Hello,

We supply table tennis clubs and schools, and want our own floor-standing ball launcher for players who train alone. It stands at one end of a table of 2.74 x 1.525 m and plays to any point on the other half, with a new landing point for each ball if the player wishes. We expect to sell 2,000 a year.

It throws standard 40 mm balls (40.0 to 40.6 mm) at up to 20 m/s and 80 a minute, with topspin, backspin or sidespin either way. The lowest exit height should lie between 0.9 and 1.15 m, with at least 140 mm of upward adjustment. The head must not drop when the power goes off or its height lock is loosened.

Children fill it, so the hopper's rim may be no higher than 700 mm. It should hold 80 balls. A coach must be able to clear a jam without tools and without reaching anything at mains voltage. The player sets it, and stops it, from a control unit at the table.

One person rolls it into a store room. Please stay under 20 kg without the net, and within 600 x 450 mm on the floor, leads aside. It runs indoors from an earthed 230 V socket, rated 160 W. Our catch net hangs on two upright 6 mm pins, 22 mm apart.

Parts and assembly together should cost no more than 300 euros. We assemble and test ourselves and have a small machine shop. Around us are the usual subcontractors for castings, forgings, sheet metal, machining, plastics, rubber, extrusions, springs, finishing and electronics.

Kind regards,
Product manager, training equipment

---

## What the table asks of the aim

The widest shot lands beside the net: atan(762 / 1,370) = 29° if the pan axis stands right at the table's end. So the head pans 30° each way. The widest change of aim, from one side of the net to the other, is 58°. At 80 balls a minute there are 0.75 s between shots; at 100°/s the swing takes 0.58 s plus about 0.1 s to start and stop.

A 2.7 g ball at 20 m/s carries 0.54 J, so throwing takes little power. Grip and ball transport are harder.

## Where the balls wait, and how they climb

| Choice | Alternative | Why it loses |
|---|---|---|
| Hopper low on the base | Hopper over the head | Its rim would stand above the lowest permitted exit, 900 mm; the limit is 700 |
| Star wheel pushes a queue up the mast | Bucket chain | It would have to change length by 140 mm with the height |
| Two wheels, head rolled by hand | Three fixed wheels | A third motor, driver and wheel, against the 300 euro aim |
| Two wheels | One wheel | Spin cannot be set apart from speed |
| Height by hand | Motor lift | Cost, for a setting made once a session |

The hopper's rim comes to 582 mm. The mast is also the ball pipe. Its inner tube is 47.6 mm outside with a 1.9 mm wall, so the bore is 43.8 mm and a 40.6 mm ball passes.

## Pushing the queue

About 28 balls wait between the star wheel and the throwing wheels, and 32 at full height. They weigh only 0.8 N, but wedge against the walls; I estimate peaks of 13 N, still to be tested at full height. A 60 rpm worm motor of 0.28 N m drives the star through 28 and 70 teeth. That gives 24 rpm, and five fingers pass 120 balls a minute unloaded. With 0.65 N m after losses, the push at 40 mm radius is 16 N. The worm holds the queue without a brake.

The star is TPU, so a finger can fold back from a caught ball. The same motor turns a stirring bar in the hopper at 30 rpm, because balls arch over an outlet this small.

## Throwing and spin

Two 56 mm wheels at 8,000 rpm have a rim speed of π x 0.056 x 8,000 / 60 = 23.5 m/s. The 37 mm gap squeezes a 40 mm ball by 3 mm between sponge tyres 6 mm thick. The ball is gripped over about 24 mm, so 20 m/s takes 0.54 / 0.024 = 23 N, or 11 N a wheel. Against an estimated nip of 23 N at its peak, that needs a tacky tyre and a test.

The speed difference sets the amount of spin. The barrel rolls through 180° with nine detents 22.5° apart, and swapping the faster wheel covers the opposite spins. Brushed 540 motors without encoders serve the cost aim.

## Aiming without dropping

| Axis | Needed | Given |
|---|---|---|
| Pan | 1.7 kg at about 0.15 m, to 1.75 rad/s in 0.1 s: 0.67 N m plus friction | Stepper through 6:1, 1.1 N m |
| Tilt | 0.2 N m left by the spring + 0.3 friction + 0.1 to bring 1.2 kg at about 0.08 m to 1.57 rad/s in 0.1 s: 0.6 N m | Stepper through 4:1, 0.8 N m |

The head's weight turns it down with about 0.63 N m. A torsion spring carries this to within 0.2 N m over the range of 25° down to 35° up. Disc springs on the trunnions add 0.3 N m of friction, so by estimate the head stays put without power.

The pan swivel runs in two 50 x 65 x 7 bearings, 17 mm apart. The head's 2.5 N m loads each with 2.5 / 0.017 = 147 N, against a rating of 6.1 kN. Balls pass the pan joint through the hollow swivel and the tilt axis in a wire coil of 44 mm bore, bent at 90 mm radius.

For height, the inner tube slides 160 mm and a split collar clamps it. An O-ring at its foot rubs with about 50 N against 35 N of mast and head (both estimates). That margin is thin above fingers, so the mast spring, a compression spring round the inner tube between collar and swivel housing, carries 32 N of the weight with the head down and 22 N at full height. At most 13 N is left to the O-ring. The spring has 20 turns of 2 mm wire at 50.8 mm, so its rate is 81,500 x 2^4 / (8 x 50.8^3 x 20) = 0.062 N/mm; it is 690 mm long when free, and 171 to 331 mm in the mast. At full height 236 mm still lies between the foot guide and the collar. The collar also carries two 6.2 mm sockets for the net, with a 3 mm floor, as plain pins would fall through open ones.

## Pieces at 2,000 a year

This volume pays for moulds but not for stamping dies, so sheet is laser cut and bent. The mast is stock tube, sawn.

| Pieces | Material | Process and what it asks |
|---|---|---|
| Foot frame | S235, 7.94 mm | Laser, bent, powder coated |
| Chassis; column seat, motor plates | DX51D, 3.42; 2.28 mm | Laser; chassis and seat bent |
| Foot | PP-GF30 | Moulded |
| Body, base covers, mains cover | ABS V0 | Moulded, walls 2 to 3 mm |
| Deck, hopper, feed channel, platform, panel shells | ABS | Moulded, drafted |
| Feed and wheel guards | PC | Moulded clear |
| Turntable, cheeks, yoke, carriers | PA6-GF30 | Moulded; they carry the head |
| Gears | POM, PA6, PBT-GF30 | Moulded, teeth in the tool |
| Columns, neck, barrel | 6063-T6 | Sawn, anodised; barrel also milled |
| Swivel, housing, spacer | 6061-T6 | Turned for bearing fits |
| Collar | A380 | Die-cast, then bored |
| Shafts; arbors | 303; brass C360 | Turned |
| Duct, stirring bar | 304 wire | Bent |
| Mast and balance springs | Spring steel | Wound |
| Tyres; keypad | Sponge; silicone | Moulded |

Bought parts include the castors, a fanless 24 V 200 W supply, motors, bearings, sintered bushes, Hall switches, connectors and screws.

## Cables that follow the mast

Five of the main board's cables hang in a loop under a second, thinner column and rise inside it. The loop pays out the lift. The three for the head end in a 12-pole plug inside the platform, so the head can be changed alone. Inside the base, everything at 230 V sits under its own cover or in the supply's closed case.

## Building and clearing it

1. Frame, castors and foot, then the chassis with feed motor and column seat.
2. Supply, body, board, deck and stirrer, then the feed unit built on the bench.
3. Lower column, neck and hopper, then the telescope with its swivel. The telescope is pressed down against the mast spring, and its collar screwed to the lower column.
4. Platform and pan drive, then the finished head, tilt drive and covers. The end test of each machine (earth continuity, electric strength, a run with balls) is still to be written.

For a jam, the rear cover and the clear feed guard come off by thumb screws. The mains cover stays on.

## Check against the brief

| Target | Verdict |
|---|---|
| Any point on the far half | Pan met: 30° against 29°; landing depth to be tested |
| New landing point each ball | To be tested; the widest swing takes 0.68 s of 0.75 s |
| 20 m/s | To be tested; rims reach 23.5 m/s |
| 80 balls a minute | To be tested; 120 unloaded |
| Spin in all four directions | Met: the barrel rolls 90° each way from upright, and either wheel can be the faster |
| Exit height, adjustment | Met: 1,035 mm with the barrel level and 985 to 1,103 over the tilt range, within 900 to 1,150; plus 160 against 140 |
| Head does not drop | To be tested; friction exceeds load on both axes by estimate |
| Rim under 700 mm | Met: 582 |
| 80 balls | Met by volume: about 6 litres, 86 balls of 40.6 mm at half filling, besides 28 in the mast |
| Jam cleared without tools, away from mains | Met at the feed; missed at the throwing wheels, whose guards are screwed on: they need thumb screws and a switch that cuts the wheels. To be worked out are room for 16 mm screw heads beside the motor covers, the switch's place, and its two wires, as the head's plug has only one of 12 poles free |
| Set and stopped at the table | Met: the panel's run switch cuts all five drivers, and its lead is 5 m, for 2.74 m of table, 0.76 m of height and slack. A bought table clamp with a plate and a 60 mm jaw comes in the box; hook-and-loop tape holds the panel on it |
| Under 20 kg | To be weighed: 19.0 kg as drawn + 0.4 for the panel's clamp and the strap = 19.4 kg, all estimates, with only 0.6 kg to spare |
| 600 x 450 mm | Met: 538 x 448 with castors turned outward |
| 230 V, 160 W | Met: at load the wheels take 2 x 1.4 A, the feed 0.15 A, steppers and electronics 0.8 A; at about 90% efficiency that is 3.75 x 24 / 0.9 = 100 W from the socket. Short peaks of 6.3 A, as the wheels speed up, draw 168 W; rated power is a mean over normal running, which such peaks may exceed |
| Net pins | Met: two sockets with a floor, 22 mm apart, for 6 mm pins |
| 300 euros | Not costed: quotes for the parts and a timed assembly are needed before release; two wheels, hand settings, stock tube and laser-cut sheet serve it |

Trade-offs I accept:

- The spin's axis is set by hand, not from shot to shot.
- The queue must be run back before the head is lowered.
- Pan is held by motor current only.
- The wheels have no encoders.

Not acceptable, and so answered:

- Wheels without brakes coast after a stop. A two-pole relay on the main board falls when the run switch cuts the drivers, and its closed contacts short each wheel motor through 10 ohms. The motor gives 24 V / 942 rad/s = 0.0255 V s; with an estimated 2 ohms of its own and 12 x 10^-6 kg m² a wheel, the speed falls to a twentieth in 3 x 12 x 10^-6 x 12 / 0.0255² = 0.66 s, still to be tested. The run switch is not an emergency stop.
- A narrow foot tips. With castors 142 and 70 mm from the middle, a sideways push of about 17.8 x 9.81 x 0.106 / 1.195 = 15 N at the raised head would do it. So all four stand 175 mm from the middle, which takes 19.0 x 9.81 x 0.156 / 1.195 = 24 N even with the castors turned inward. Backward it takes 19.0 x 9.81 x 0.139 / 1.195 = 22 N, with the centre of mass an estimated 50 mm ahead of the mast. That is still little, so the machine should be rolled with the head down, by its lower column. Whether one person gets it over a door sill that way is to be tested.
- In play a 25 mm strap with a buckle, 3 m long and in the box, runs from one leg of the table to the lower column, twice round it under the collar, and on to the other leg. Laid only behind the column, it would slip round as the mast leans. A sideways push of 50 N at the raised head then loads it sideways with (50 - 24) x 1.195 / 0.66 = 47 N. Its hold on the clubs' tables is to be tested.

## What the model still lacks

The thumb screws and the switch for the wheel guards are not in the model that follows, and they hold up its release. The strap, the panel's clamp and its tape, all bought, aren't in it yet either.

design.py (build123d, millimetres) builds the pieces and their assembly, and ends with product, the parts list, where each made piece names the folder of its shop programs. Its other words: bodies: what moves as one, the first standing still; joins: how the copies of a body hold; joints: a tree, each at 0 in the pose drawn; holds_by: the pair that keeps a setting, or hand, or load; stops: copies that meet at the end of a range; couples: gears, screws, belts and cables; followers: pushed along until they touch; springs: their two ends; cables: drawn only; order: each copy with the way it comes from, and how far; show: about six seconds of the product at work; bends: pressed aside as the other moves; yearly: how many are made in a year; spec: the ratings, loads, sizes and flows of such a product; aside: pushed off its place meanwhile; drives: what moves each axis; tools: tool points with their payload. Part 1 of 4:

FILE: design.py
"""Two-wheel table tennis robot, type 989-H, with its wired control panel."""

import math
from functools import cache

from build123d import *


# ---------------------------------------------------------------- sizes of the whole
BALL = 40  # ITTF ball
PASSAGE = 44  # bore of the ball path
WALL, THIN, THICK = 2.5, 2, 3  # moulded walls
DRAFT, LEAST = 1, 0.6  # degrees
SHEET, CHASSIS_T = 2.28, 3.42  # 13 gauge motor plates, 10 gauge chassis
SMALL_PILOT, SMALL_FREE, SMALL_BOSS = 2.3, 3.2, 6  # for 2.9 tapping screws
LARGE_PILOT, LARGE_FREE, LARGE_BOSS = 2.8, 3.9, 7  # for 3.5 tapping screws
M3_FREE, M4_FREE, M5_FREE, M6_FREE = 3.4, 4.8, 5.8, 6.6
PEG_D, PEG_PLAY = 4, 0.1  # moulded pegs that locate one piece on another
Z_BASE, Z_PLATFORM = 112, 936  # the base stands on the foot; top of the platform
PIVOT = (92, 99)  # tilt axis, ahead of the column and above the platform
ROLL = -67.5
LIFT, PAN, TILT = 4 * BALL, 30, (-25, 35)  # travels
SHAFT, SHAFT_FLAT, BUSH_D, BUSH_SEAT, BUSH_FLANGE = 7.938, 2.9, 12, 11.9, 2  # slow shafts in 8 x 12 x 8 bushes
CLIP_GROOVE, CLIP_SLOT = 6, 0.75  # DIN 6799 size 6
MAGNET_D, MAGNET_H, MAGNET_SEAT = 5, 2, 5.15
HALL_L, HALL_W, HALL_H, HALL_SCREW, HALL_WINDOW = 22, 9, 3, 12, 9  # the switch senses at its origin

# ---------------------------------------------------------------- foot, from the floor
CASTER_H, CASTER_D, CASTER_W, CASTER_TYRE, CASTER_TRAIL = 61, 50, 48, 16.2, 19
CASTERS = [(-108, -175, 105), (228, -175, 75), (-108, 175, -60), (228, 175, 200)]  # x, y, swivel
FOOT_SKIRT, FOOT_WALL = CASTER_H - 1, 3.8
FOOT_HALF = [(-143, -195, 20), (-70, -195, 20), (-70, -56, 72), (194, -56, 72), (194, -195, 20), (268, -195, 20)]
FOOT_ROOF = [(-205, 40, 0), (205, 40, 0), (205, 80, 0), (57, Z_BASE, 75), (-57, Z_BASE, 75), (-205, 80, 0)]
FOOT_ARCH = [(-64, FOOT_SKIRT - 1, 0), (188, FOOT_SKIRT - 1, 0), (148, 99, 50), (-12, 99, 70)]
FRAME_T, FRAME_R, FRAME_SLOPE = 7.94, 10, 45  # steel arch in the foot
FRAME_CROWN = (-22, 152)  # where its top turns down
FRAME_HALF = [(-135, -188, 14), (-82, -188, 14), (-82, -47, 8), (206, -47, 4), (206, -188, 14), (250, -188, 14)]
FOOT_BOLTS = [(x, y) for x in (8, 122) for y in (-32, 32)]  # M5, from below, beside the supply
FOOT_GATE = (60, 0)  # its scar stands in a hole of the chassis

# ---------------------------------------------------------------- base, from the top of the foot
BASE_X0, BASE_X1, BASE_H, BODY_Y = -140, 265, 220, 46
BASE_SIDE = [(BASE_X0, 0.2, 9), (BASE_X1, 0.2, 9), (BASE_X1, BASE_H, 45), (BASE_X0, BASE_H, 13)]
BODY_WINDOW = [(-108, -9, 0), (205, -9, 0), (205, 200, 8), (-108, 200, 8)]
COVER_RIM, COVER_EDGE, REAR_DEPTH = 12, 7, 18
COVER_FIELDS = [  # outline, height over the body, edge radius
    ([(-123, 70, 6), (80, 70, 6), (80, 187, 6), (-123, 187, 6)], 18, 3),
    ([(-124, 18, 8), (252, 18, 64), (252, 100, 44), (186, 203, 8), (56, 203, 8), (56, 90, 4), (-124, 90, 8)], 27, 3.5),
    ([(55, 141, 8), (108, 141, 5), (121, 107, 27), (189, 107, 38), (189, 207, 11), (55, 207, 11)], 37, 4),
]
COVER_SCREWS = [(-113, 45), (-119, 178), (213, 29), (217, 162)]
BOARD_ACCESS, CHANNEL_ACCESS, ACCESS_D = COVER_SCREWS[1], COVER_SCREWS[3], 8  # holes that let a driver through to them
VENTS, VENT_L, VENT_W = [(-92 + 22 * i, 36 + 5 * k) for i in range(3) for k in range(9)], 19.5, 2.2
INSERT_AT, INSERT_D, LENS_D, LENS_T = (151, 146), 56, 45, 2
REAR_SCREWS = [(-118, 15), (200, 15), (-118, 200), (140, 200)]  # thumb screws: the rear cover is the door to the feed
REAR_VENTS = [(x, 40 + 6 * k) for x in (-80, -30, 20, 70) for k in range(5)]
CHASSIS_X0, CHASSIS_X1, CHASSIS_Y, CHASSIS_H, CHASSIS_LIP = -131, 225, 43.5, 215.5, 22
REAR_POST, REAR_POST_D, REAR_DISH = REAR_DEPTH + BODY_Y + 0.2 - CHASSIS_Y, 9.6, 4.5
WEB_Y = CHASSIS_T - CHASSIS_Y  # the face that the works stand on
LIP_END = 150  # the upper lip stops short of the feed unit
CHASSIS_VENTS, CHASSIS_VENT = [(14 + 14 * k, 40) for k in range(4)], (6, 22)
LEAD_BUSHES, MAINS_SWITCH, FUSE = [(-16, 62), (16, 42)], (-16, 28), (18, 22)  # y, height on the end wall
BUSH_HOLE, FUSE_HOLE, SWITCH_CUT, LEAD_D = (12, 10.8), (12.5, 11.6), (22, 19.4), 6  # holes: across, and over their flats
SUPPLY_X, SUPPLY_L, SUPPLY_W, SUPPLY_H, SUPPLY_STEP = 40, 194, 55, 26, 14  # mains terminals at the column's end, 24 V at the other
SUPPLY_SCREWS = [(SUPPLY_X + s * (SUPPLY_L / 2 - 5), s * 23) for s in (-1, 1)]
MAINS_BAY, MAINS_BAY_H, MAINS_BAY_SCREWS = (-136, -22), 54.5, [(-95, 15), (-40, 15)]  # the cover over all that carries 230 V
HARNESS_AT, HARNESS_HOLE = (-106, 201), 4.8  # where the head's cables hang from the upper lip
BOARD_AT, BOARD_W, BOARD_H, BOARD_T, STANDOFF = (-84, 125), 92, 136, 1.6, 10
BOARD_HOLES = [(x, y) for x in (-41, 41) for y in (-63, 63)]
SOCKETS = {"supply": (-37, -50), "feed sensor": (-38, -30), "feed motor": (-38, 48), "panel": (38, -49), "lower wheel": (36, -33), "upper wheel": (36, -21),
           "pan motor": (38, -5), "pan sensor": (38, 10), "tilt": (38, 30)}  # on the main board
EARTH_AT = (-96, 46)

# feed
COLUMN_X, ROD_X, NECK_X, STIRRER_X = -92.5, -74.5, 188, 128  # second column, the guide tube beside it, hopper neck, stirrer
# A finger meets the next ball 45 degrees under its middle and lifts it. It is stiff enough to push the queue, and folds back from a ball that is caught or blocked.
STAR_R, STAR_TIP, STAR_T, STAR_HUB, STAR_SLOT = 40, 42, 8, 18, 6.5
STAR_FINGERS, STAR_FINGER, STAR_ROOT = 5, 4, 6  # a finger's thickness at its tip and at the hub
STAR_AT = (NECK_X - STAR_R, 108)
BEND_R = 75
FEED_M, DRIVE_TEETH, FEED_TEETH, BEVEL_TEETH, STIRRER_TEETH = 1.5, 28, 70, 15, 30
FEED_SPAN = FEED_M * (DRIVE_TEETH + FEED_TEETH) / 2 + 0.15  # with room for the play of pegs and pilot
FEED_LINE = math.degrees(math.acos((STIRRER_X - STAR_AT[0]) / FEED_SPAN))  # from the star wheel to the motor
DRIVE_AT = (STIRRER_X, STAR_AT[1] + FEED_SPAN * math.sin(math.radians(FEED_LINE)))
GEAR_Y0, GEAR_Y1, HUB_END = 25.7, 33, 23.5  # in front of the middle plane
FEED_MAGNET_R, BEVEL_END, DRIVE_SET, STIRRER_SET, STIRRER_SEAT = 38, 17.5, 36.3, 20, (10.5, 25)
FEED_MOTOR_HOLES = [(x, y) for x in (-25, 8) for y in (-9, 9)]  # 46 x 32 worm gearbox
CHANNEL_PLATE = [(-32, 70, 30), (10, 36, 20), (228, 36, 24), (228, 205, 4), (152, 205, 4), (152, 180, 4), (-32, 180, 4)]
CHANNEL_POSTS, CHANNEL_PEGS = [(-6, 62), (62, 168), (200, 58)], [(80, 118), (217, 130)]  # on the chassis
CHANNEL_SCREWS, GUARD_PEGS = [(-18, 88), (120, 166), (221, 88)], [(40, 125), (216, 64)]  # for the clear guard: thumb screws, pegs
COLUMN_SEAT, COLUMN_ROOM, NECK_SEAT, NECK_GRIP, NECK_SCREW, NECK_PLAY = 150, 42, 172, 205, 184, 0.4
# The mast stands on the two steps of a steel seat on the chassis, and a U-bolt draws it into the seat's two edges
SEAT_W, SEAT_Z, SEAT_STEP_Y, SEAT_SCREWS = 40, (138, 192), -18, [(0, 146), (0, 184)]
U_BOLT_D, U_BOLT_Z, U_BOLT_END = 6, 171, -54
# The passage flares to the column's bore, so that a queue that runs back meets no ledge; the flare is notched for the seat's steps
MOUTH_FLARE, MOUTH_L, SEAT_PLAY = 15, 28, 0.7

# deck and hopper
DECK_X0, DECK_X1, DECK_Y, DECK_TOP = -124, 223, 38, 268
DECK_SCREW, STIRRER_BOSS_D, STIRRER_TOP, STIRRER_TUBE = (60, 0), 34, 293, 17
STIRRER_FOOT = CHASSIS_H - 5  # lower end of its bearing tube
BAR_H, BAR_D, BAR_REACH, BAR_TAIL, BAR_RISE = 358, 2.5, 44, 12, 14  # stirring bar
Z_SPOUT, SPOUT_L, SPOUT_D, SPOUT_SCREW = 403, 39.5, 56.4, 8
HOPPER_ROWS = [  # height over the spout's end, left, right, half width, corner radius
    (42, -38, 31, 32, 30), (47, -80, 50, 57, 50), (53, -100, 72, 74, 60), (61, -114, 98, 86, 66), (73, -123, 126, 93, 70),
    (87, -126, 152, 97, 72), (102, -127, 171, 99, 73), (119, -128, 181, 101, 74), (142, -129, 185, 103, 75), (176, -130, 187, 105, 76)]
HOPPER_BALLS = [
    (6, -2, 55), (-5, 36, 66), (-9, -41, 67), (36, 22, 68), (31, -31, 68), (-36, 61, 73), (-44, -64, 74), (40, 61, 76), (70, -28, 77), (74, 12, 78),
    (30, -70, 79), (-76, 64, 80), (2, 72, 83), (-84, -61, 83), (79, 54, 83), (70, -68, 85), (105, -12, 89), (-8, -74, 92), (109, 28, 91), (106, -52, 93),
    (1, 1, 95), (43, -6, 97), (-101, 38, 98), (112, 67, 102), (-29, 34, 102), (-103, -2, 101), (-66, 18, 101), (-37, -10, 101), (-73, -29, 105), (11, 39, 104),
    (51, 33, 104), (5, -38, 105), (138, 4, 106), (45, -45, 107), (-28, 76, 110), (30, 77, 112), (81, -30, 116), (83, 10, 117), (82, 50, 123)]
HOPPER_FLANGE, RIM_W, RIM_H = 2.5, 15, 18

# columns, from the floor
COLUMN_D, COLUMN_WALL, SLIDE_D, SLIDE_WALL = 60.325, 3.175, 47.625, 1.9  # the inner tube
NECK_D, NECK_WALL, GUIDE_D, ROD_D, GUIDE_WALL = 50.8, 3.4, 17.462, 12.7, 1.5
Z_COLLAR, COLLAR_H, COLLAR_D, COLLAR_LAND = 679, 30, 68, (13, 20)
COLLAR_EAR, COLLAR_GAP, COLLAR_SLIT, PINCH_Y, NET_SOCKETS, NET_PIN, NET_FLOOR = 10, 4, 3, -38.5, [(46, -11), (46, 11)], 6.2, 3
COLLAR_SCREW, COLLAR_SCREW_TURNS = COLLAR_LAND[0] / 2, (70, 110)  # behind, into the lower column
FUNNEL_H, FUNNEL_CONE, GLUE_PLAY = 32, 18, 0.4  # the play takes a stock tube's tolerance
# A dry O-ring on the funnel, squeezed 13%, rubs with about 50 N: the 35 N of mast and head stay where they are when the collar is eased
BRAKE_CORD, BRAKE_SQUEEZED, BRAKE_GROOVE = 3, 2.6, (11.5, 15.5)
# The mast spring, 690 long when free, carries 32 N of that weight with the head down and 22 N at full height
MAST_WIRE, MAST_COIL_R, MAST_TURNS = 2, (SLIDE_D + COLUMN_D - 2 * COLUMN_WALL) / 4, 20
MARK_STEP, MARK_D, MARK_DEPTH = 37.5, 2, 0.1  # heights that lie one queued ball apart, read at the collar's rim
Z_FUNNEL = Z_BASE + COLUMN_SEAT + 2
Z_STOP = Z_FUNNEL + FUNNEL_H + LIFT + 2  # the funnel meets this screw at full height
Z_GUIDE = Z_BASE + 84  # the cables' loop stays above the mains cover

# ---------------------------------------------------------------- platform, from its top
TRAY_X, TRAY_Y, TRAY_H, TRAY_R = -156, 53, 18, 52
TUB_X, TUB_Y, TUB_R, TUB_H, SOCKET_R, SOCKET_H = -128, 40, 49, 72, 34, 85
LUG_AT, LUG_D = (57, -16), 11
PLATFORM_POSTS, POST_END = [(-108, -38), (-39.5, -62), (-45, -27)], -20
HOUSING_RIB, GUIDE_RIB, GUIDE_TOP, GUIDE_PEG, GUIDE_PEG_HOLE = -48.5, -56, -50, -64, 4.2
LOOP_HOLES = [(-52, 6), (-58.5, 3), (-63, 3)]  # x, diameter: the head's cables are laid into the seam, which grips them
CONNECTOR_X, CONNECTOR, CONNECTOR_Z = -56.5, (20, 7), (-66, -59, -42)  # the head unplugs here: plug's end, socket's mouth and end
BEARING_BORE, BEARING_D, BEARING_B, BEARING_TOPS = 50, 65, 7, (-21, -38)  # 6810
HOUSING_D, HOUSING_GROOVE, HOUSING_STEP, HOUSING_END, SLIDE_TOP = 72, 68, -52, -66, -50.5
FLANGE_D, FLANGE_Z, FLANGE_T, SPIGOT_D, SWIVEL_END = 68, -11.5, 5, 48, -48.5
SNAP_GROOVE, SNAP_SLOT, SNAP_RING = 48.8, 1.6, (2.3, 1.5)  # flat snap ring for a shaft of 50
KEY_Z, KEY_HEAD = BEARING_TOPS[1] + 5, 7  # two screws hold the bearings in their housing, and their heads key the platform to it
TURNTABLE_SCREWS = [(30 * math.cos(math.radians(a)), 30 * math.sin(math.radians(a))) for a in (75, 135, 225, 285)]  # a driver passes the duct
AIM_M, PINION_TEETH, IDLER_TEETH, PAN_TEETH, TILT_TEETH, AIM_SHIFT = 1, 14, 39, 84, 56, 0.25
AIM_FACE, PAN_SECTOR, PINION_HUB, PINION_SET = 7.5, 18, 8, 11.5  # face width, teeth on the sector
IDLER_X = -AIM_M * (PAN_TEETH + IDLER_TEETH) / 2
PAN_MOTOR_X = IDLER_X - AIM_M * (IDLER_TEETH + PINION_TEETH) / 2
IDLER_MAGNET_R, IDLER_MAGNET_Z, IDLER_PIN, IDLER_WASHER = 10.5, -1.5, 12, 1
IDLER_GATE = (0, -9)  # a stub that keeps the gate's scar off the thrust face
STEPPER_S, STEPPER_L, STEPPER_PILOT, STEPPER_SHAFT = 42.3, 40, 22, 24  # NEMA 17
MOTOR_FLAT = 0.5  # cut from the shafts of the steppers and the feed motor
STEPPER_HOLES = [(x, y) for x in (-15.5, 15.5) for y in (-15.5, 15.5)]
PAN_PLATE, PAN_CABLE_HOLE = (-150, -52.5, 47), (-119, 0)
PLATE_SCREWS, HOUSING_SCREWS = [(-64, -41), (-64, 41)], [(-141, -38), (-141, 38)]
HOOD_TIERS = [(TRAY_X, -49.5, TRAY_Y, 9, 4), (-151, -52, 48, 43, 4)]  # x from, x to, half width, top, corner radius
CAP_X0, CAP_X1, CAP_Y, CAP_H, CAP_SCREWS = -125, -53, 32, 28, [(-117, -24), (-61, 24)]
CAP_VENTS, CAP_VENT = [-89 + 4.8 * k for k in range(-5, 6)], (2.2, 4, 22)  # places; width, from, to

# arm, from the top of the platform
TURNTABLE_R, TURNTABLE_TOP, DUCT_SOCKET = 48.5, 6, 8
CHEEK_Y0, CHEEK_Y1 = 33, 45
CHEEK = [(-28, TURNTABLE_TOP, 0), (33, TURNTABLE_TOP, 0), (62, 66, 22), (PIVOT[0] + 16, 86, 15), (PIVOT[0] + 16, 115, 15), (63, 115, 24)]
CHEEK_SCREWS, CHEEK_PEGS, CHEEK_RIBS, CHEEK_MAGNET = (-8, 20), (-16, 28), (-10, 14), (PIVOT[0] - 15, PIVOT[1])
TRIM, TRIM_PEGS = [(-26, 8, 2.5), (26, 8, 3.5), (62, 84, 6)], [(6, 24), (35, 52)]
SCALE, SCALE_T, SCALE_SCREWS = [(53, 2, 5), (73, 2, 3), (73, 49, 2), (66.5, 62, 4), (65, 79, 3), (47, 72, 4), (53, 54, 4)], 1.21, [(53, 69), (60.5, 73.5)]
DUCT_WIRE, DUCT_R, DUCT_TURNS, DUCT_END = 2.5, 90, 27, 7  # 0.13 N/mm

# ---------------------------------------------------------------- head, from the tilt axis, x along the barrel
SLEEVE_R, SLEEVE_X0, RING_R, RING_X0, SLEEVE_X1 = 30, -16, 33, 32.5, 48
YOKE_BOX, YOKE_Y = [(-10, -82, 6), (12, -103, 5), (47, -103, 4), (47, -10, 0), (-10, -10, 0)], 20
YOKE_SCREWS, YOKE_LUG, YOKE_PEGS = [(14, -42), (4, -76), (36, -92)], (24, 33), [(20, -88), (34, -62)]
# Each tilt bush is clamped between a disc spring (131 N) and a washer on its trunnion. That ties the cheeks together and brakes the head with 0.3 N m
DISC_D, DISC_BORE, DISC_T, DISC_FREE, DISC_FITTED = 16, 8.2, 0.4, 0.9, 0.65  # DIN 2093 C 16
TRUNNION_SEAT, TRUNNION_END, PIVOT_WELL = CHEEK_Y0 - BUSH_FLANGE - DISC_FITTED, CHEEK_Y0 + 6, 12.8
TILT_SPAN, TILT_LINE = AIM_M * (TILT_TEETH + PINION_TEETH) / 2, -47
TILT_MOTOR_AT = (TILT_SPAN * math.cos(math.radians(TILT_LINE)), TILT_SPAN * math.sin(math.radians(TILT_LINE)))
TILT_MOTOR_HOLES = [(TILT_MOTOR_AT[0] + x, TILT_MOTOR_AT[1] + z) for x, z in STEPPER_HOLES if (x, z) != (-15.5, 15.5)]
TILT_PLATE_Y, TILT_POSTS, TILT_PILOT = CHEEK_Y1 + 1, [(40, 1), (28, 16), (-2, -42)], 10
TILT_COVER = [(-25, -42, 6), (-14, -53, 6), (51, -53, 7), (51, 17, 7), (42, 26, 7), (-16, 26, 7), (-25, 17, 7)]
TILT_COVER_DEPTH, TILT_COVER_SCREWS, TILT_CABLE = 48, [(-13, -38), (40, 14)], (-4, 14)
SHROUD, SHROUD_Y = [(12, 20), (28, 16), (42, 1), (42, -43), (-2, -43), (-2, -15)], (43.2, 31.5)  # a wall round the tilt gears, lower where the cheek passes
# A torsion spring of 4.9 N mm a degree in the rear cheek carries the head's 0.63 N m to within 0.2 over the whole range, so the head stays put without power
COIL_WIRE, COIL_R, COIL_Y, COIL_PRELOAD, COIL_TURNS = 1.8, 11, (41.05, 31.45), 120, 5
COIL_ENDS, COIL_LEGS, COIL_POST_AT, COIL_POST_D = (115, 25), (24, 29), (20, 26), (5, 3)  # in the cheek, on the yoke
COIL_PIN_Y, COIL_PIN_L = 24, 10  # the yoke's post is a pin, pressed in after the spring is wound
DUCT_TOOTH = (2, 6)  # in the front and the rear yoke, behind the duct's last turn
GRILLE, GRILLE_L, GRILLE_W = [(17, -30 + 5 * k) for k in range(7)], 38, 2.4
BARREL_X0, BARREL_X1, WHEEL_X = 12, 118, 88
ROLL_COLLAR_X, ROLL_COLLAR_L, ROLL_COLLAR_R, DETENT_X, DETENT_STEP = 35.3, 10, 30, 38.3, 22.5
ROLL_SCREW_AT, ROLL_SCREW_TURN, SUNK_HEAD = 4.9, 135, 6.72
WHEEL_D, WHEEL_W, WHEEL_GAP, HUB_D = 56, 18, 37, 44  # the sponge tyres press a ball with about 23 N
WHEEL_Z = (WHEEL_D + WHEEL_GAP) / 2
WHEEL_SLOT, SLOT_FLOOR, SLOT_R = (42, 21), WHEEL_GAP / 2 - 0.5, 3.5  # open on the guard's side, so that the wheel slides off its arbor
LEAF_SLOT, LEAF_SCREW = (WHEEL_X - 17, WHEEL_X + 10, 9.5), 14.2
CARRIER_R, CARRIER_Y, SADDLE_Y, SADDLE_L, SADDLE_Z = 35.5, 13, 30.3, 54, (-22, 17.5)
SADDLE_SCREWS, MOTOR_SCREWS, EAR_SCREWS = (-21, 21), [(0, -12.5), (0, 12.5)], [(-26, 0), (26, 0)]
GUARD_R, GUARD_H = 31.5, 29.5
GUARD_CUT = [(-40, 19.5, 0), (-12, 19.5, 4), (-4, 4, 4), (40, 4, 0), (40, 40, 0), (-40, 40, 0)]  # behind, where the tyre runs into the barrel, it reaches further
GUARD_SCREWS = [(32.2 * math.cos(math.radians(a)), 32.2 * math.sin(math.radians(a))) for a in (-18, -90, -162)]
MOTOR_COVER_D, MOTOR_COVER_L, MOTOR_LEAD, MOTOR_LEAD_HOLE = 47, 60, 34, 6
AIR_RING, AIR_INLETS, AIR_VENTS, AIR_OUTLETS = 19.7, 12, [(-12, 0), (12, 0)], (36, 44, 52)  # the motor's fan draws air through the carrier and out behind
ARBOR_D, ARBOR_FLAT, ARBOR_FLANGE, ARBOR_BORE, ARBOR_STEPS, ARBOR_THREAD, ARBOR_PILOT = 7.95, 3.2, 12, 3.16, (-11, -3, 6.8), 6, 7.2
LEAF_T, LEAF_W, LEAF_R, LEAF_HOLE, LEAF_RAMP, LEAF_TIP = 0.3, 6, 1.5, 3.2, (35, 13), (45, 6.5)  # angle, length
LEAF_FREE_W, LEAF_SHOULDER = 3, 11  # it is narrow where it springs, so that a ball passes lightly
MOTOR_D, MOTOR_L, MOTOR_SHAFT, MOTOR_OUT, MOTOR_TAIL = 35.8, 50, 3.175, 13, 4  # 540 can; the press for the arbor bears on the shaft's tail

# ---------------------------------------------------------------- control panel, from the floor under its middle
PANEL_AT, PANEL_TURN = (-291, -232), 12.5
PANEL_L, PANEL_W, PANEL_H, PANEL_SEAM = 164, 128, 42, 20
PANEL_BOARD, PANEL_BOARD_Z = (146, 110), 31.6
PANEL_SCREWS = [(x, y) for x in (-67, 67) for y in (-49, 49)] + [(-2, 26), (0, -14)]
DISPLAY_AT, DISPLAY = (-41, 39), (40, 21)
PLACE_KEYS = [(12 * k, -30) for k in range(-5, 6)]
ROUND_KEYS = PLACE_KEYS + [(-53, 21), (-41, 21), (-29, 21), (-13, 44), (-13, 32)] + [(x, y) for x in (11, 56) for y in (44, 32, 20, 8)]
LONG_KEYS, KEY_D, KEY_L = [(-50, 8), (-22, 8), (-36, -14), (36, -14)], 7, 14
PLACE_LAMPS = [(x, y - 10) for x, y in PLACE_KEYS]
RUN_SWITCH_Y, RUN_SWITCH_CUT, PANEL_LEAD_X, OVERLAY_T = 18, (19.2, 12.9), -4, 0.5
PANEL_SOCKETS = {"lead": (12, 50), "run switch": (64, 1)}  # under the board
PLUG_H = 9.8  # of a mated JST XH
PLUG_AT, PLUG_R = (-545, -42), 19.75  # where the mains lead ends

BASE = Pos(0, 0, Z_BASE)
PLATFORM = Pos(0, 0, Z_PLATFORM)
HEAD = PLATFORM * Pos(PIVOT[0], 0, PIVOT[1])
BARREL = HEAD * Rot(ROLL, 0, 0)
UNITS = [BARREL * Rot(a, 0, 0) * Pos(WHEEL_X, 0, -WHEEL_Z) * Rot(90, 0, 0) for a in (0, 180)]  # lower, upper; z toward the motor
PANEL = Pos(*PANEL_AT) * Rot(0, 0, PANEL_TURN)
UP, DOWN, FRONT, BACK, LEFT, RIGHT = (0, 0, 1), (0, 0, -1), (0, -1, 0), (0, 1, 0), (-1, 0, 0), (1, 0, 0)
HERE = [(0, 0)]


# ================================================================ sketch planes and features
def level(z):
    return Plane.XY.offset(z)


def side(y):
    """Sketches in x and z; heights run toward the front."""
    return Plane.XZ.offset(-y)


def end(x):
    return Plane.YZ.offset(x)


def polar(r, angle):
    return r * math.cos(math.radians(angle)), r * math.sin(math.radians(angle))


def rect(x0, x1, y0, y1, r=0):
    return [(x0, y0, r), (x1, y0, r), (x1, y1, r), (x0, y1, r)]


def centred(x, y, length, width, r=0):
    return rect(x - length / 2, x + length / 2, y - width / 2, y + width / 2, r)


def peg_slot(pegs, d):
    """For the second of two pegs: its hole is long on the line between them."""
    near, far = (Vector(peg) for peg in pegs)
    way = (far - near).normalized()
    return [(far.X + u * way.X - v * way.Y, far.Y + u * way.Y + v * way.X, r) for u, v, r in centred(0, 0, d + 2, d, d / 2)]


def both_sides(half):
    return half + [(x, -y, r) for x, y, r in reversed(half)]


def outline(corners, inset=0):
    """A sketch through corners (x, y, radius), counter-clockwise, with every edge moved in by inset."""
    points, runs = [Vector(c[0], c[1]) for c in corners], []
    for k, (p, c) in enumerate(zip(points, corners)):
        a, b = (p - points[k - 1]).normalized(), (points[(k + 1) % len(points)] - p).normalized()
        turn = math.atan2(a.cross(b).Z, a.dot(b))
        inward, hand = Vector(-a.Y - b.Y, a.X + b.X).normalized(), math.copysign(1, turn)
        p = p + inward * (inset / math.cos(turn / 2))
        r = max(c[2] - hand * inset, 0.3) if len(c) > 2 and c[2] else 0
        reach = r * math.tan(abs(turn) / 2)
        runs.append((p - a * reach, p + inward * (hand * r * (1 / math.cos(turn / 2) - 1)), p + b * reach))
    edges = []
    for before, (start, middle, stop) in zip([runs[-1], *runs], runs):
        if (start - before[2]).length > 1e-5:
            edges.append(Edge.make_line(before[2], start))
        if (stop - start).length > 1e-5:
            edges.append(Edge.make_three_point_arc(start, middle, stop))
    return Face(Wire(edges))


def drawn(plane, corners, height, draft, inset=0, edge=0):
    """An extrusion that narrows by its draft; edge rounds its far rim."""
    root, tip = plane * outline(corners, inset), plane.offset(height) * outline(corners, inset + abs(height) * math.tan(math.radians(draft)))
    solid = Solid.make_loft([root.outer_wire(), tip.outer_wire()], ruled=True) if draft else Solid.extrude(root, plane.z_dir * height)
    rim = [e for e in solid.edges() if abs(plane.to_local_coords(e @ 0.5).Z - height) < 1e-4]
    return solid.fillet(edge, rim) if edge > 0 else solid


def pad(plane, corners, height, draft=DRAFT, inset=0, edge=0, mode=Mode.ADD):
    add(drawn(plane, corners, height, draft, inset, edge), mode=mode)


def pocket(plane, corners, depth, draft=DRAFT, inset=0, edge=0):
    pad(plane, corners, depth, draft, inset, edge, Mode.SUBTRACT)


def slots(plane, spots, length, width, depth, r=0, mode=Mode.SUBTRACT):
    add([drawn(plane, centred(x, y, length, width, r), depth, 0) for x, y in spots], mode=mode)


def boss(plane, spots, d, height, draft=DRAFT, mode=Mode.ADD):
    """Round features that narrow by their draft on their way from the plane."""
    axes = [Plane(plane.from_local_coords(spot[:2]), plane.x_dir, plane.z_dir * math.copysign(1, height)) for spot in spots]
    tip = d / 2 - abs(height) * math.tan(math.radians(draft))
    add([Solid.make_cone(d / 2, tip, abs(height), axis) if draft else Solid.make_cylinder(d / 2, abs(height), axis) for axis in axes], mode=mode)


def hole(plane, spots, d, depth, draft=0):
    boss(plane, spots, d, depth, draft, Mode.SUBTRACT)


def pilot(plane, spots, d, depth):
    """Cored holes for tapping screws."""
    hole(plane, spots, d + 0.1, depth, 0.55)


def screw_port(plane, spot, d, core, height, turn):
    """A tall boss, slotted toward the angle turn so that the mould's pin stands on a fin."""
    boss(plane, [spot], d - 0.6, height + 1, -LEAST)
    pilot(plane, [spot], core, height)
    pocket(plane.shift_origin(plane.from_local_coords(spot)).rotated((0, 0, turn)), rect(0, d, -0.9, 0.9), height, 0.55)


def spin(plane, profile, spot=(0, 0), mode=Mode.ADD):
    """Revolves corners (radius, height) about the plane's normal."""
    origin = plane.from_local_coords(spot)
    revolve(Plane(origin, plane.x_dir, -plane.y_dir) * outline(profile), Axis(origin, plane.z_dir), mode=mode)


def screw_well(plane, spots, depth, screw, within=None):
    """Hollow posts that sink screw heads: from the outside face to the seat, depth away. within keeps them inside a curved skin."""
    head, free = screw
    way, widening = math.copysign(1, depth), 2 * abs(depth) * math.tan(math.radians(LEAST))
    with BuildPart() as posts:
        boss(plane.offset(way), spots, head + 2 * THIN - 0.6 + widening, depth - way, LEAST)
        if within:
            add(within, mode=Mode.INTERSECT)
    add(posts.part)
    hole(plane, spots, head + widening, depth - way * THIN, LEAST)
    hole(plane, spots, free, depth)


SMALL_WELL, LARGE_WELL, M3_WELL, M4_WELL = (6.4, SMALL_FREE), (7.6, LARGE_FREE), (6.6, M3_FREE), (9, M4_FREE)


def d_bore(plane, length, d=SHAFT, flat=SHAFT_FLAT, flats=1):
    """The bore for a shaft's flats, the first of which faces +x."""
    with BuildSketch() as bore:
        Circle(d / 2 + 0.05)
        with PolarLocations(flat + 0.05, flats):
            Rectangle(d, d, align=(Align.MIN, Align.CENTER), mode=Mode.SUBTRACT)
    extrude(plane * bore.sketch, length, mode=Mode.SUBTRACT)


def bush_holes(plane, spots, depth, mode, size=BUSH_HOLE):
    """For strain relief bushings and the fuse holder: two flats keep them from twisting."""
    with BuildSketch() as shape:
        Circle(size[0] / 2)
        Rectangle(2 * size[0], size[1], mode=Mode.INTERSECT)
    for spot in spots:
        extrude(plane * Pos(*spot) * shape.sketch, depth, mode=mode)


def radial(z, angle):
    """Its heights run outward from the z axis."""
    return Plane((0, 0, z), UP, (*polar(1, angle), 0))


def flank(module, teeth, shift):
    """One side of an involute tooth of 20 degrees, root to tip: (radius, degrees from its middle)."""
    pitch, pressure = module * teeth / 2, math.radians(20)
    base, root, tip = pitch * math.cos(pressure), pitch - module * (1.25 - shift), pitch + module * (1 + shift)
    half = (math.pi / 2 + 2 * shift * math.tan(pressure) - 0.08) / teeth + math.tan(pressure) - pressure  # backlash 0.16 x module a pair
    foot = max(base, root + 0.3 * module)
    radii = [foot, foot + (tip - foot) * 0.4, tip]
    curve = [(r, math.degrees(half - math.tan(math.acos(base / r)) + math.acos(base / r))) for r in radii]
    return [(root, curve[0][1] + math.degrees(0.12 * module / root)), *curve]


def toothed(profile, teeth, first, count=None):
    """A gear's sketch with a tooth at the angle first; with count, a sector of so many teeth."""
    edges, last = [], None
    for k in range(count or teeth):
        rise, fall = ([Vector(*polar(r, first + 360 * k / teeth + s * a)) for r, a in profile] for s in (-1, 1))
        edges += [Edge.make_line(last, rise[0])] if k else []
        edges += [Edge.make_line(*rise[:2]), Edge.make_three_point_arc(*rise[1:]), Edge.make_line(rise[3], fall[3])]
        edges += [Edge.make_three_point_arc(*fall[:0:-1]), Edge.make_line(fall[1], fall[0])]
        last = fall[0]
    start = edges[0] @ 0
    edges += [Edge.make_line(last, (0, 0)), Edge.make_line((0, 0), start)] if count else [Edge.make_line(last, start)]
    return Face(Wire(edges))


def spur(plane, module, teeth, width, first=0, shift=0, count=None):
    extrude(plane * toothed(flank(module, teeth, shift), teeth, first, count), width, dir=plane.z_dir)


def bevel(teeth, mate, first, shift, near, far):
    """Straight bevel teeth between two heights over their apex, which is the origin."""
    cone = math.atan2(teeth, mate)
    pitch = FEED_M * teeth / 2 / math.cos(cone)
    rays = [(r * math.cos(cone) / (FEED_M * mate / 2 - (r - pitch) * math.sin(cone)), a / math.cos(cone)) for r, a in flank(FEED_M, teeth / math.cos(cone), shift)]
    loft([level(z) * toothed([(r * z, a) for r, a in rays], teeth, first) for z in (near, far)], ruled=True)


def tube(d, wall, length):
    with BuildPart() as piece:
        with BuildSketch():
            Circle(d / 2)
            Circle(d / 2 - wall, mode=Mode.SUBTRACT)
        extrude(amount=length)
    return piece.part


# ================================================================ foot
@cache
def foot_form(inset):
    with BuildPart() as form:
        pad(level(FOOT_SKIRT - inset), both_sides(FOOT_HALF), 60, 2, inset)
        pad(end(-150), FOOT_ROOF, 430, 0, inset, mode=Mode.INTERSECT)
        top = [f for f in form.faces() if f.normal_at().Z > 0.9]
        fillet([e for f in top for e in f.edges() if sum(e.is_same(o) for g in top for o in g.edges()) == 1], 6 - inset)
    return form.part


def make_foot():
    with BuildPart() as foot:
        add(foot_form(0))
        with BuildPart(mode=Mode.PRIVATE) as treads:  # the raised field on each leg
            pad(level(80), both_sides(FOOT_HALF), 40, 2, 11)
            pad(end(-150), FOOT_ROOF, 430, 0, -0.8, mode=Mode.INTERSECT)
            pocket(level(70), rect(-150, 280, -66, 66), 60, 0)
        add(treads.part)
        add(foot_form(FOOT_WALL), mode=Mode.SUBTRACT)
        with BuildPart(mode=Mode.PRIVATE) as posts:  # they stand on the frame
            spots = [*CASTERS, (CASTERS[0][0], 0)]
            boss(level(CASTER_H + FRAME_T), spots, 18, 50, -DRAFT)
            hole(level(CASTER_H + FRAME_T), spots, 14, 50, LEAST)
            add(foot_form(FOOT_WALL / 2), mode=Mode.INTERSECT)
        add(posts.part)
        pocket(side(180), FOOT_ARCH, 360, 0)
        hole(level(Z_BASE), FOOT_BOLTS + SUPPLY_SCREWS, M6_FREE, -FOOT_WALL)
    return foot.part


def frame_profile():
    """The arch seen from the front: its underside from left to right, then its top back."""
    top, run = Z_BASE - FOOT_WALL, (Z_BASE - FOOT_WALL - FRAME_T - CASTER_H) / math.tan(math.radians(FRAME_SLOPE))
    skew, outer = FRAME_T * math.tan(math.radians(FRAME_SLOPE / 2)), FRAME_R + FRAME_T
    (x0, x1), left, right = FRAME_CROWN, FRAME_HALF[0][0], FRAME_HALF[-1][0]
    return [(left, CASTER_H, 0), (x0 - run, CASTER_H, outer), (x0, top - FRAME_T, FRAME_R), (x1, top - FRAME_T, FRAME_R), (x1 + run, CASTER_H, outer), (right, CASTER_H, 0),
            (right, CASTER_H + FRAME_T, 0), (x1 + run + skew, CASTER_H + FRAME_T, FRAME_R), (x1 + skew, top, outer), (x0 - skew, top, outer),
            (x0 - run - skew, CASTER_H + FRAME_T, FRAME_R), (left, CASTER_H + FRAME_T, 0)]


def make_foot_frame():
    with BuildPart() as frame:
        pad(side(200), frame_profile(), 400, 0)
        pad(level(0), both_sides(FRAME_HALF), Z_BASE, 0, mode=Mode.INTERSECT)
        hole(level(0), CASTERS, 10, Z_BASE)  # M10 caster stems
        hole(level(0), FOOT_BOLTS, M5_FREE, Z_BASE)
    return frame.part


# ================================================================ base
def board_posts():
    return [(BOARD_AT[0] + x, BOARD_AT[1] + y) for x, y in BOARD_HOLES]


FEED_SENSOR_AT = (STAR_AT[0], STAR_AT[1] - FEED_MAGNET_R)
FEED_SENSOR_SCREW = (FEED_SENSOR_AT[0] - HALL_SCREW, FEED_SENSOR_AT[1])
FEED_MOTOR_SCREWS = [(DRIVE_AT[0] + x, DRIVE_AT[1] + z) for x, z in FEED_MOTOR_HOLES]
FEED_LEAD_HOLE, GROMMET_HOLE, WEB_PEG_HOLE = (42, 192), 9, PEG_D + 2 * PEG_PLAY
U_BOLT_LEGS = [(s * (COLUMN_D + U_BOLT_D) / 2, U_BOLT_Z) for s in (-1, 1)]
WEB_HOLES = [([DRIVE_AT], 10.2), (FEED_MOTOR_SCREWS, M3_FREE), (COVER_SCREWS, LARGE_FREE), ([FEED_LEAD_HOLE], GROMMET_HOLE), (board_posts(), 4.2),
             (CHANNEL_PEGS[:1], WEB_PEG_HOLE), (U_BOLT_LEGS, M6_FREE + 0.4), ([(NECK_X, NECK_SCREW)], ACCESS_D)]
WEB_TAPS = [(CHANNEL_POSTS + SEAT_SCREWS + [EARTH_AT], 4), ([FEED_SENSOR_SCREW], 3)]
TOP_HOLES = [(HERE, COLUMN_D + 0.8), ([(COLUMN_X + 7.5, 0)], 44), ([(NECK_X, 0)], NECK_D + 0.6), ([(STIRRER_X, 0)], STIRRER_TUBE + 0.4)]
SUPPLY_ACCESS = [(SUPPLY_SCREWS, ACCESS_D)]  # a straight driver passes the upper flange


def make_chassis():
    y, h, lip, t = CHASSIS_Y, CHASSIS_H, CHASSIS_LIP, CHASSIS_T
    profile = [(-y, 0, 2 * t), (y, 0, 2 * t), (y, lip, 0), (y - t, lip, 0), (y - t, t, t), (t - y, t, t),
               (t - y, h - t, t), (y - t, h - t, t), (y - t, h - lip, 0), (y, h - lip, 0), (y, h, 2 * t), (-y, h, 2 * t)]
    with BuildPart() as chassis:
        pad(end(CHASSIS_X0), profile, CHASSIS_X1 - CHASSIS_X0, 0)
        for spots, d in WEB_HOLES + WEB_TAPS:
            hole(side(WEB_Y), spots, d, t)
        pocket(side(WEB_Y), peg_slot(CHANNEL_PEGS, WEB_PEG_HOLE), t, 0)
        slots(side(WEB_Y), CHASSIS_VENTS, *CHASSIS_VENT, t, CHASSIS_VENT[0] / 2)
        for spots, d in TOP_HOLES + SUPPLY_ACCESS + [([DECK_SCREW], 4)]:
            hole(level(h), spots, d, -t)
        hole(level(0), FOOT_BOLTS, 5, t)
        hole(level(0), [FOOT_GATE], M6_FREE + 0.4, t)
        hole(level(0), SUPPLY_SCREWS, 3, t)
        hole(side(y), REAR_SCREWS + MAINS_BAY_SCREWS, 4, t)
        hole(side(y), [HARNESS_AT], HARNESS_HOLE, t)
        pocket(level(h), rect(LIP_END, CHASSIS_X1, y - 3 * t, y), -lip, 0)
    return chassis.part


SEAT_EDGE_Y = -math.sqrt((COLUMN_D / 2) ** 2 - (SEAT_W / 2) ** 2)  # where the column lies on it


def make_column_seat():
    t, x, back = SHEET, SEAT_W / 2, WEB_Y + SHEET
    profile = [(-x - t, WEB_Y, 2 * t), (x + t, WEB_Y, 2 * t), (x + t, SEAT_STEP_Y, 0), (x, SEAT_STEP_Y, 0), (x, back, t), (-x, back, t), (-x, SEAT_STEP_Y, 0), (-x - t, SEAT_STEP_Y, 0)]
    with BuildPart() as column_seat:
        pad(level(SEAT_Z[0]), profile, SEAT_Z[1] - SEAT_Z[0], 0)
        pocket(level(COLUMN_SEAT), rect(-SEAT_W, SEAT_W, SEAT_EDGE_Y, 0), SEAT_Z[1] - COLUMN_SEAT, 0)
        hole(side(back), SEAT_SCREWS, M4_FREE, t)
    return column_seat.part


@cache
def mains_cover_form(inset):
    """Roof, rear wall and the wall across the supply; web, floor and the body's end wall close the rest."""
    return drawn(side(WEB_Y + 0.2 - inset), rect(MAINS_BAY[0] - 40, MAINS_BAY[1], -40, MAINS_BAY_H, 5), WEB_Y + 0.2 - CHASSIS_Y - THIN, DRAFT, inset)


def mains_cover_notch(mode):
    """Where it passes over the supply and the chassis' lip."""
    top, edge, lip = CHASSIS_T + SUPPLY_H + 0.4, SUPPLY_W / 2 + 0.5, CHASSIS_LIP + 0.4
    pad(end(MAINS_BAY[1] - 10), [(-CHASSIS_Y, -40), (CHASSIS_Y, -40), (CHASSIS_Y, lip), (edge, lip + 0.3), (edge, top), (-CHASSIS_Y, top + 1.2)], 40, 0, mode=mode)


def make_mains_cover():
    with BuildPart() as cover:
        add(mains_cover_form(0))
        add(mains_cover_form(THIN), mode=Mode.SUBTRACT)
        pad(side(BODY_Y), rect(MAINS_BAY[0], 0, 2 * CHASSIS_T, 2 * MAINS_BAY_H), 2 * BODY_Y, 0, mode=Mode.INTERSECT)
        mains_cover_notch(Mode.SUBTRACT)
        hole(side(CHASSIS_Y), MAINS_BAY_SCREWS, M4_FREE, -THIN)
        hole(side(CHASSIS_Y), REAR_SCREWS[:1], REAR_POST_D + 1, -THIN)
    return cover.part


@cache
def body_form(inset):
    corners = [(x, h if h > 1 else h - 4 * inset, r if h > 1 else 0) for x, h, r in BASE_SIDE]
    return drawn(side(BODY_Y + inset), corners, 2 * BODY_Y, LEAST, inset)


END_WALL = Plane((BASE_X0, BODY_Y, 0), (-math.sin(math.radians(LEAST)), math.cos(math.radians(LEAST)), 0), (math.cos(math.radians(LEAST)), math.sin(math.radians(LEAST)), 0)).shift_origin(
    Vector(BASE_X0 + BODY_Y * math.tan(math.radians(LEAST)), 0, 0))  # the drafted end wall's outside; heights run inward


def body_top_holes(mode, depth=5):
    for spots, d in TOP_HOLES + [([DECK_SCREW], 14)]:
        boss(level(BASE_H - 4), spots, d + (8 if d < 20 else 3), depth, 0, mode)


def body_end_holes(mode, depth=4):
    wall = END_WALL.offset(WALL + 0.5)
    bush_holes(wall, LEAD_BUSHES, -depth, mode)
    bush_holes(wall, [FUSE], -depth, mode, FUSE_HOLE)
    slots(wall, [MAINS_SWITCH], *SWITCH_CUT, -depth, mode=mode)


def make_body():
    with BuildPart() as body:
        add(body_form(0))
        add(body_form(WALL), mode=Mode.SUBTRACT)
        pocket(side(WALL - BODY_Y), BODY_WINDOW, WALL, 0)
        hole(side(WALL - BODY_Y), COVER_SCREWS, LARGE_FREE, WALL)
        body_top_holes(Mode.SUBTRACT)
        body_end_holes(Mode.SUBTRACT)
    return body.part


@cache
def front_cover_form(inset):
    with BuildPart() as form:
        pad(side(inset), BASE_SIDE, COVER_RIM, DRAFT, inset + 0.6, COVER_EDGE - inset)
        for corners, height, edge in COVER_FIELDS:
            pad(side(inset - 6), corners, height - 6, 3, inset, edge + 0.5 - inset)
    return form.part


def make_front_cover():
    """Its rim lies on y = 0."""
    face = -COVER_FIELDS[2][1]
    with BuildPart() as cover:
        add(front_cover_form(0))
        add(front_cover_form(THICK), mode=Mode.SUBTRACT)
        with BuildPart(mode=Mode.PRIVATE) as bosses:
            boss(side(0), COVER_SCREWS, LARGE_BOSS - 0.6, 30, -LEAST)
            pilot(side(0), COVER_SCREWS, LARGE_PILOT, 30)
            add(front_cover_form(THICK / 2), mode=Mode.INTERSECT)
        add(bosses.part)
        slots(side(THICK - COVER_FIELDS[1][1]), VENTS, VENT_L, VENT_W, THICK)
        hole(side(face), [INSERT_AT], INSERT_D + 1, -0.6)  # room for the scar of the ring's gate
    return cover.part


def make_insert_ring():
    r, lens = INSERT_D / 2, LENS_D / 2
    with BuildPart() as ring:
        spin(level(0), [(lens + 0.2, 0), (r, 0), (r - 0.1, 1.4), (r - 3, 3.6, 1), (lens - 1.5, 3.6, 0.5), (lens - 2, LENS_T + 0.1), (lens + 0.15, LENS_T + 0.1)])
    return ring.part


def make_insert_lens():
    with BuildPart() as lens:
        boss(level(0), HERE, LENS_D, LENS_T, 0)
    return lens.part


@cache
def rear_cover_form(inset):
    return drawn(side(-inset), BASE_SIDE, -REAR_DEPTH, DRAFT, inset, COVER_EDGE - inset)


def make_rear_cover():
    with BuildPart() as cover:
        add(rear_cover_form(0))
        add(rear_cover_form(THICK), mode=Mode.SUBTRACT)
        boss(side(REAR_DEPTH - 1), REAR_SCREWS, REAR_POST_D + 3.4, REAR_DISH + 1)
        boss(side(REAR_DEPTH - 1), REAR_SCREWS, REAR_POST_D, REAR_POST - 1)
        hole(side(REAR_DEPTH), REAR_SCREWS, M4_WELL[0], REAR_DISH, DRAFT)
        hole(side(REAR_DEPTH), REAR_SCREWS, M4_FREE + 0.4, REAR_POST, LEAST)
        slots(side(REAR_DEPTH), REAR_VENTS, 40, 2.5, THICK)
    return cover.part


@cache
def deck_form(inset):
    with BuildPart() as form:
        pad(level(BASE_H - inset), rect(DECK_X0, DECK_X1, -DECK_Y, DECK_Y, DECK_Y - 4), DECK_TOP - BASE_H, DRAFT, inset, 3.5 - inset)
        pad(level(DECK_TOP - 4 - inset), centred(STIRRER_X, 0, STIRRER_BOSS_D, STIRRER_BOSS_D, STIRRER_BOSS_D / 2), STIRRER_TOP - DECK_TOP + 4, 1.5, inset, 3.5 - inset)
    return form.part


def make_deck():
    stirrer, guide = [(STIRRER_X, 0)], [(COLUMN_X, 0)]
    with BuildPart() as deck:
        add(deck_form(0))
        add(deck_form(THICK), mode=Mode.SUBTRACT)
        hole(level(DECK_TOP), HERE, COLUMN_D + 0.6, -THICK)
        hole(level(DECK_TOP), [(NECK_X, 0)], NECK_D + 0.5, -THICK)
        boss(level(DECK_TOP - 1), guide, GUIDE_D + 5, -20, LEAST)  # the second column slides here
        boss(level(DECK_TOP - 1), guide, GUIDE_D + 4.6, 4, 3)
        hole(level(DECK_TOP), [(ROD_X, 0)], ROD_D + 0.8, -THICK)
        hole(level(DECK_TOP + 3), guide, GUIDE_D + 0.9, -24, LEAST)
        boss(level(CHASSIS_H), stirrer, STIRRER_TUBE + 2, STIRRER_TOP - CHASSIS_H - 1, -LEAST)  # bearing tube
        boss(level(CHASSIS_H), stirrer, STIRRER_TUBE + 0.1, STIRRER_FOOT - CHASSIS_H)
        hole(level(STIRRER_TOP), stirrer, BUSH_SEAT, -6)
        hole(level(STIRRER_FOOT), stirrer, BUSH_SEAT, 6)
        half = (STIRRER_TOP - STIRRER_FOOT) / 2 - 6
        hole(level(STIRRER_TOP - 6), stirrer, BUSH_SEAT, -half, LEAST)
        hole(level(STIRRER_FOOT + 6), stirrer, BUSH_SEAT, half, LEAST)
        screw_well(level(DECK_TOP), [DECK_SCREW], CHASSIS_H - DECK_TOP, M4_WELL)
    return deck.part


# ================================================================ feed
def ball_path(r):
    """The way from the neck round the star wheel and up into the column, as a round body of radius r."""
    low = STAR_AT[1] - STAR_R
    with BuildLine(Plane.XZ) as path:
        Line((NECK_X, NECK_SEAT + 1), (NECK_X, STAR_AT[1]))
        CenterArc(STAR_AT, STAR_R, 0, -90)
        Line((STAR_AT[0], low), (BEND_R, low))
        CenterArc((BEND_R, low + BEND_R), BEND_R, -90, -90)
        Line((0, low + BEND_R), (0, COLUMN_SEAT + 1))
    return Solid.sweep(Face(Wire.make_circle(r, level(NECK_SEAT + 1).shift_origin((NECK_X, 0, NECK_SEAT + 1)))), path.wire())


@cache
def channel_form(inset):
    """Both halves' trough with the column's mouth, the neck's socket and the star wheel's drum; at a wall's inset, the room inside."""
    r, floor = (NECK_D + NECK_PLAY) / 2 + WALL - inset, NECK_SEAT - WALL + inset
    mouth, flare = COLUMN_D / 2 - COLUMN_WALL + WALL - inset, math.tan(math.radians(MOUTH_FLARE))
    with BuildPart() as form:
        add(ball_path(PASSAGE / 2 + WALL - inset))
        spin(level(COLUMN_SEAT), [(0, -MOUTH_L), (mouth - MOUTH_L * flare, -MOUTH_L), (mouth + flare, 1), (0, 1)])
        spin(level(0), [(0, floor - r / 12), (r, floor), (r, NECK_GRIP + inset), (0, NECK_GRIP + inset + r / 12)], (NECK_X, 0))
        for way in (-1, 1):
            boss(side(0), [STAR_AT], 2 * (STAR_TIP + 3 + WALL - inset), way * (STAR_SLOT + WALL - inset), 2)
    return form.part


@cache
def channel_half():
    with BuildPart() as half:
        add(channel_form(0))
        split(bisect_by=Plane.XZ, keep=Keep.TOP)
        pad(side(0), CHANNEL_PLATE, WALL)
        add(channel_form(WALL), mode=Mode.SUBTRACT)
        pocket(side(0), rect(-2 * COLUMN_ROOM, COLUMN_ROOM, COLUMN_SEAT - 0.5, BASE_H, 4), PASSAGE, -DRAFT)  # it ends under the column, and carries none of it
        hole(side(0), [CHANNEL_ACCESS], ACCESS_D, WALL)
    return half.part

def make_feed_channel():
    neck = [(NECK_X, NECK_SCREW)]
    with BuildPart() as channel:
        add(channel_half())
        for hand in (-1, 1):
            pocket(side(SEAT_STEP_Y + SEAT_PLAY), rect(*sorted((hand * (SEAT_W / 2 - SEAT_PLAY), hand * SEAT_W)), SEAT_Z[0] - WALL, SEAT_Z[1]), PASSAGE / 2, -DRAFT)
        boss(side(-STAR_SLOT - 1), [STAR_AT], BUSH_D + 5.6, HUB_END - STAR_SLOT - 1)
        hole(side(0), [STAR_AT], BUSH_SEAT, HUB_END)
        boss(side(-1), CHANNEL_SCREWS, 10, 6.5)
        hole(side(0), CHANNEL_SCREWS, 5, 7.5)  # M4 heat-set inserts
        boss(side(0), GUARD_PEGS, PEG_D, -WALL)
        screw_well(side(0), CHANNEL_POSTS, -WEB_Y, M4_WELL)
        boss(side(-1), CHANNEL_PEGS, 11, -WEB_Y - 1.3, LEAST)
        boss(side(WEB_Y + 0.3), CHANNEL_PEGS, PEG_D + PEG_PLAY, THICK)
        hole(side(0), CHANNEL_PEGS, 7, -WEB_Y - WALL, LEAST)
        boss(side(-NECK_D / 2), neck, 8, THICK, 3)
        hole(side(0), neck, M3_FREE, NECK_D)
    return channel.part


def make_feed_guard():
    with BuildPart() as guard:
        add(channel_half().mirror(Plane.XZ))
        hole(side(0), CHANNEL_SCREWS, M4_FREE + 0.7, -WALL)
        hole(side(0), GUARD_PEGS[:1], PEG_D + 3 * PEG_PLAY, -WALL)
        pocket(side(0), peg_slot(GUARD_PEGS, PEG_D + 3 * PEG_PLAY), -WALL, 0)
    return guard.part


def star_outline():
    half, pitch = STAR_FINGER / 2, 360 / STAR_FINGERS
    taper = (STAR_ROOT / 2 - half) / (STAR_TIP - STAR_HUB / 2)
    fork = (half + taper * STAR_TIP) / (math.tan(math.radians(pitch / 2)) + taper)  # where its flank meets the next finger's
    finger = [(STAR_TIP, -half, half - 0.2), (STAR_TIP, half, half - 0.2), (fork, half + taper * (STAR_TIP - fork), STAR_HUB / 4 + 2)]
    return [(*polar(math.hypot(x, y), math.degrees(math.atan2(y, x)) + pitch * k), r) for k in range(STAR_FINGERS) for x, y, r in finger]


def make_feed_wheel():  # the TPU is the hard grade of 55 Shore D
    with BuildPart() as wheel:
        pad(level(-STAR_T / 2), star_outline(), STAR_T)
        d_bore(level(-STAR_T / 2), STAR_T, flats=2)
    return wheel.part


FEED_MAGNETS = [polar(FEED_MAGNET_R, 360 * k / STAR_FINGERS - 90) for k in range(STAR_FINGERS)]


def make_feed_gear():
    """Heights as in the base, from the middle plane toward the front."""
    web = GEAR_Y0 + WALL
    with BuildPart() as gear:
        spur(level(GEAR_Y0), FEED_M, FEED_TEETH, GEAR_Y1 - GEAR_Y0, FEED_LINE + 180 / FEED_TEETH)
        hole(level(GEAR_Y1), HERE, FEED_M * FEED_TEETH - 10, web - GEAR_Y1, 2)
        boss(level(web), HERE, 15, GEAR_Y1 - web)
        boss(level(web), FEED_MAGNETS, MAGNET_D + 3.4, WALL)
        hole(level(web + WALL), FEED_MAGNETS, MAGNET_SEAT, -MAGNET_H)
        d_bore(level(GEAR_Y0), GEAR_Y1 - GEAR_Y0)
    return gear.part


def drive_gear_blank():
    """Spur and bevel in one; its origin is the bevel's apex."""
    with BuildPart() as gear:
        bevel(BEVEL_TEETH, STIRRER_TEETH, 90, 0.2, BEVEL_END, GEAR_Y0 - 0.2)
        spur(level(GEAR_Y0 - 0.2), FEED_M, DRIVE_TEETH, GEAR_Y1 - GEAR_Y0 + 0.4, FEED_LINE + 180)
        hole(level(GEAR_Y1 + 0.2), HERE, FEED_M * DRIVE_TEETH - 9.5, -5, 2)
        boss(level(GEAR_Y0 + 2), HERE, 14.2, 12)
        d_bore(level(BEVEL_END), 30, 6, 3 - MOTOR_FLAT)
        hole(level(BEVEL_END), HERE, 12.8, GEAR_Y0 - BEVEL_END, DRAFT)
    return gear.part


def with_cross_hole(blank, plane, height, d, depth):
    """A moulding, drilled from the side."""
    with BuildPart() as piece:
        add(blank)
        hole(plane, [(0, height)], d, depth)
    return piece.part


def make_drive_gear():
    return with_cross_hole(drive_gear_blank(), end(0), DRIVE_SET, 3, 8)


STIRRER_HUB = STIRRER_FOOT - BUSH_FLANGE - 0.4 - DRIVE_AT[1]  # the hub's end, over the apex
STIRRER_BLANK = [(0, 10.5), (13.5, 10.5), (15.5, 6), (23, 6), (23.2, 16), (21.5, 16), (16.5, 13.5), (8, 13.5), (7.8, STIRRER_HUB), (0, STIRRER_HUB)]


def stirrer_gear_blank():
    with BuildPart() as gear:
        bevel(STIRRER_TEETH, BEVEL_TEETH, -90 + 180 / STIRRER_TEETH, -0.2, 5, STIRRER_HUB + 1)
        spin(level(0), STIRRER_BLANK, mode=Mode.INTERSECT)
        d_bore(level(0), STIRRER_SEAT[1])
        hole(level(STIRRER_SEAT[1]), HERE, SHAFT + 0.1, 10, -2)
    return gear.part


def make_stirrer_gear():
    return with_cross_hole(stirrer_gear_blank(), end(0), STIRRER_SET, 3, 9)


def shaft_profile(z0, z1, grooves):
    r, corners = SHAFT / 2, []
    for z in grooves:
        corners += [(r, z), (CLIP_GROOVE / 2, z), (CLIP_GROOVE / 2, z + CLIP_SLOT), (r, z + CLIP_SLOT)]
    return [(0, z0), (r - 0.4, z0), (r, z0 + 0.4), *corners, (r, z1 - 0.4), (r - 0.4, z1), (0, z1)]


FEED_SHAFT, FEED_GROOVES = (-STAR_T / 2 - 2.2, GEAR_Y1 + 2.2), (-STAR_T / 2 - CLIP_SLOT, GEAR_Y1)
FEED_FLATS = [(FEED_SHAFT[0], STAR_T / 2 + 0.1), (GEAR_Y0 - 0.1, FEED_SHAFT[1])]
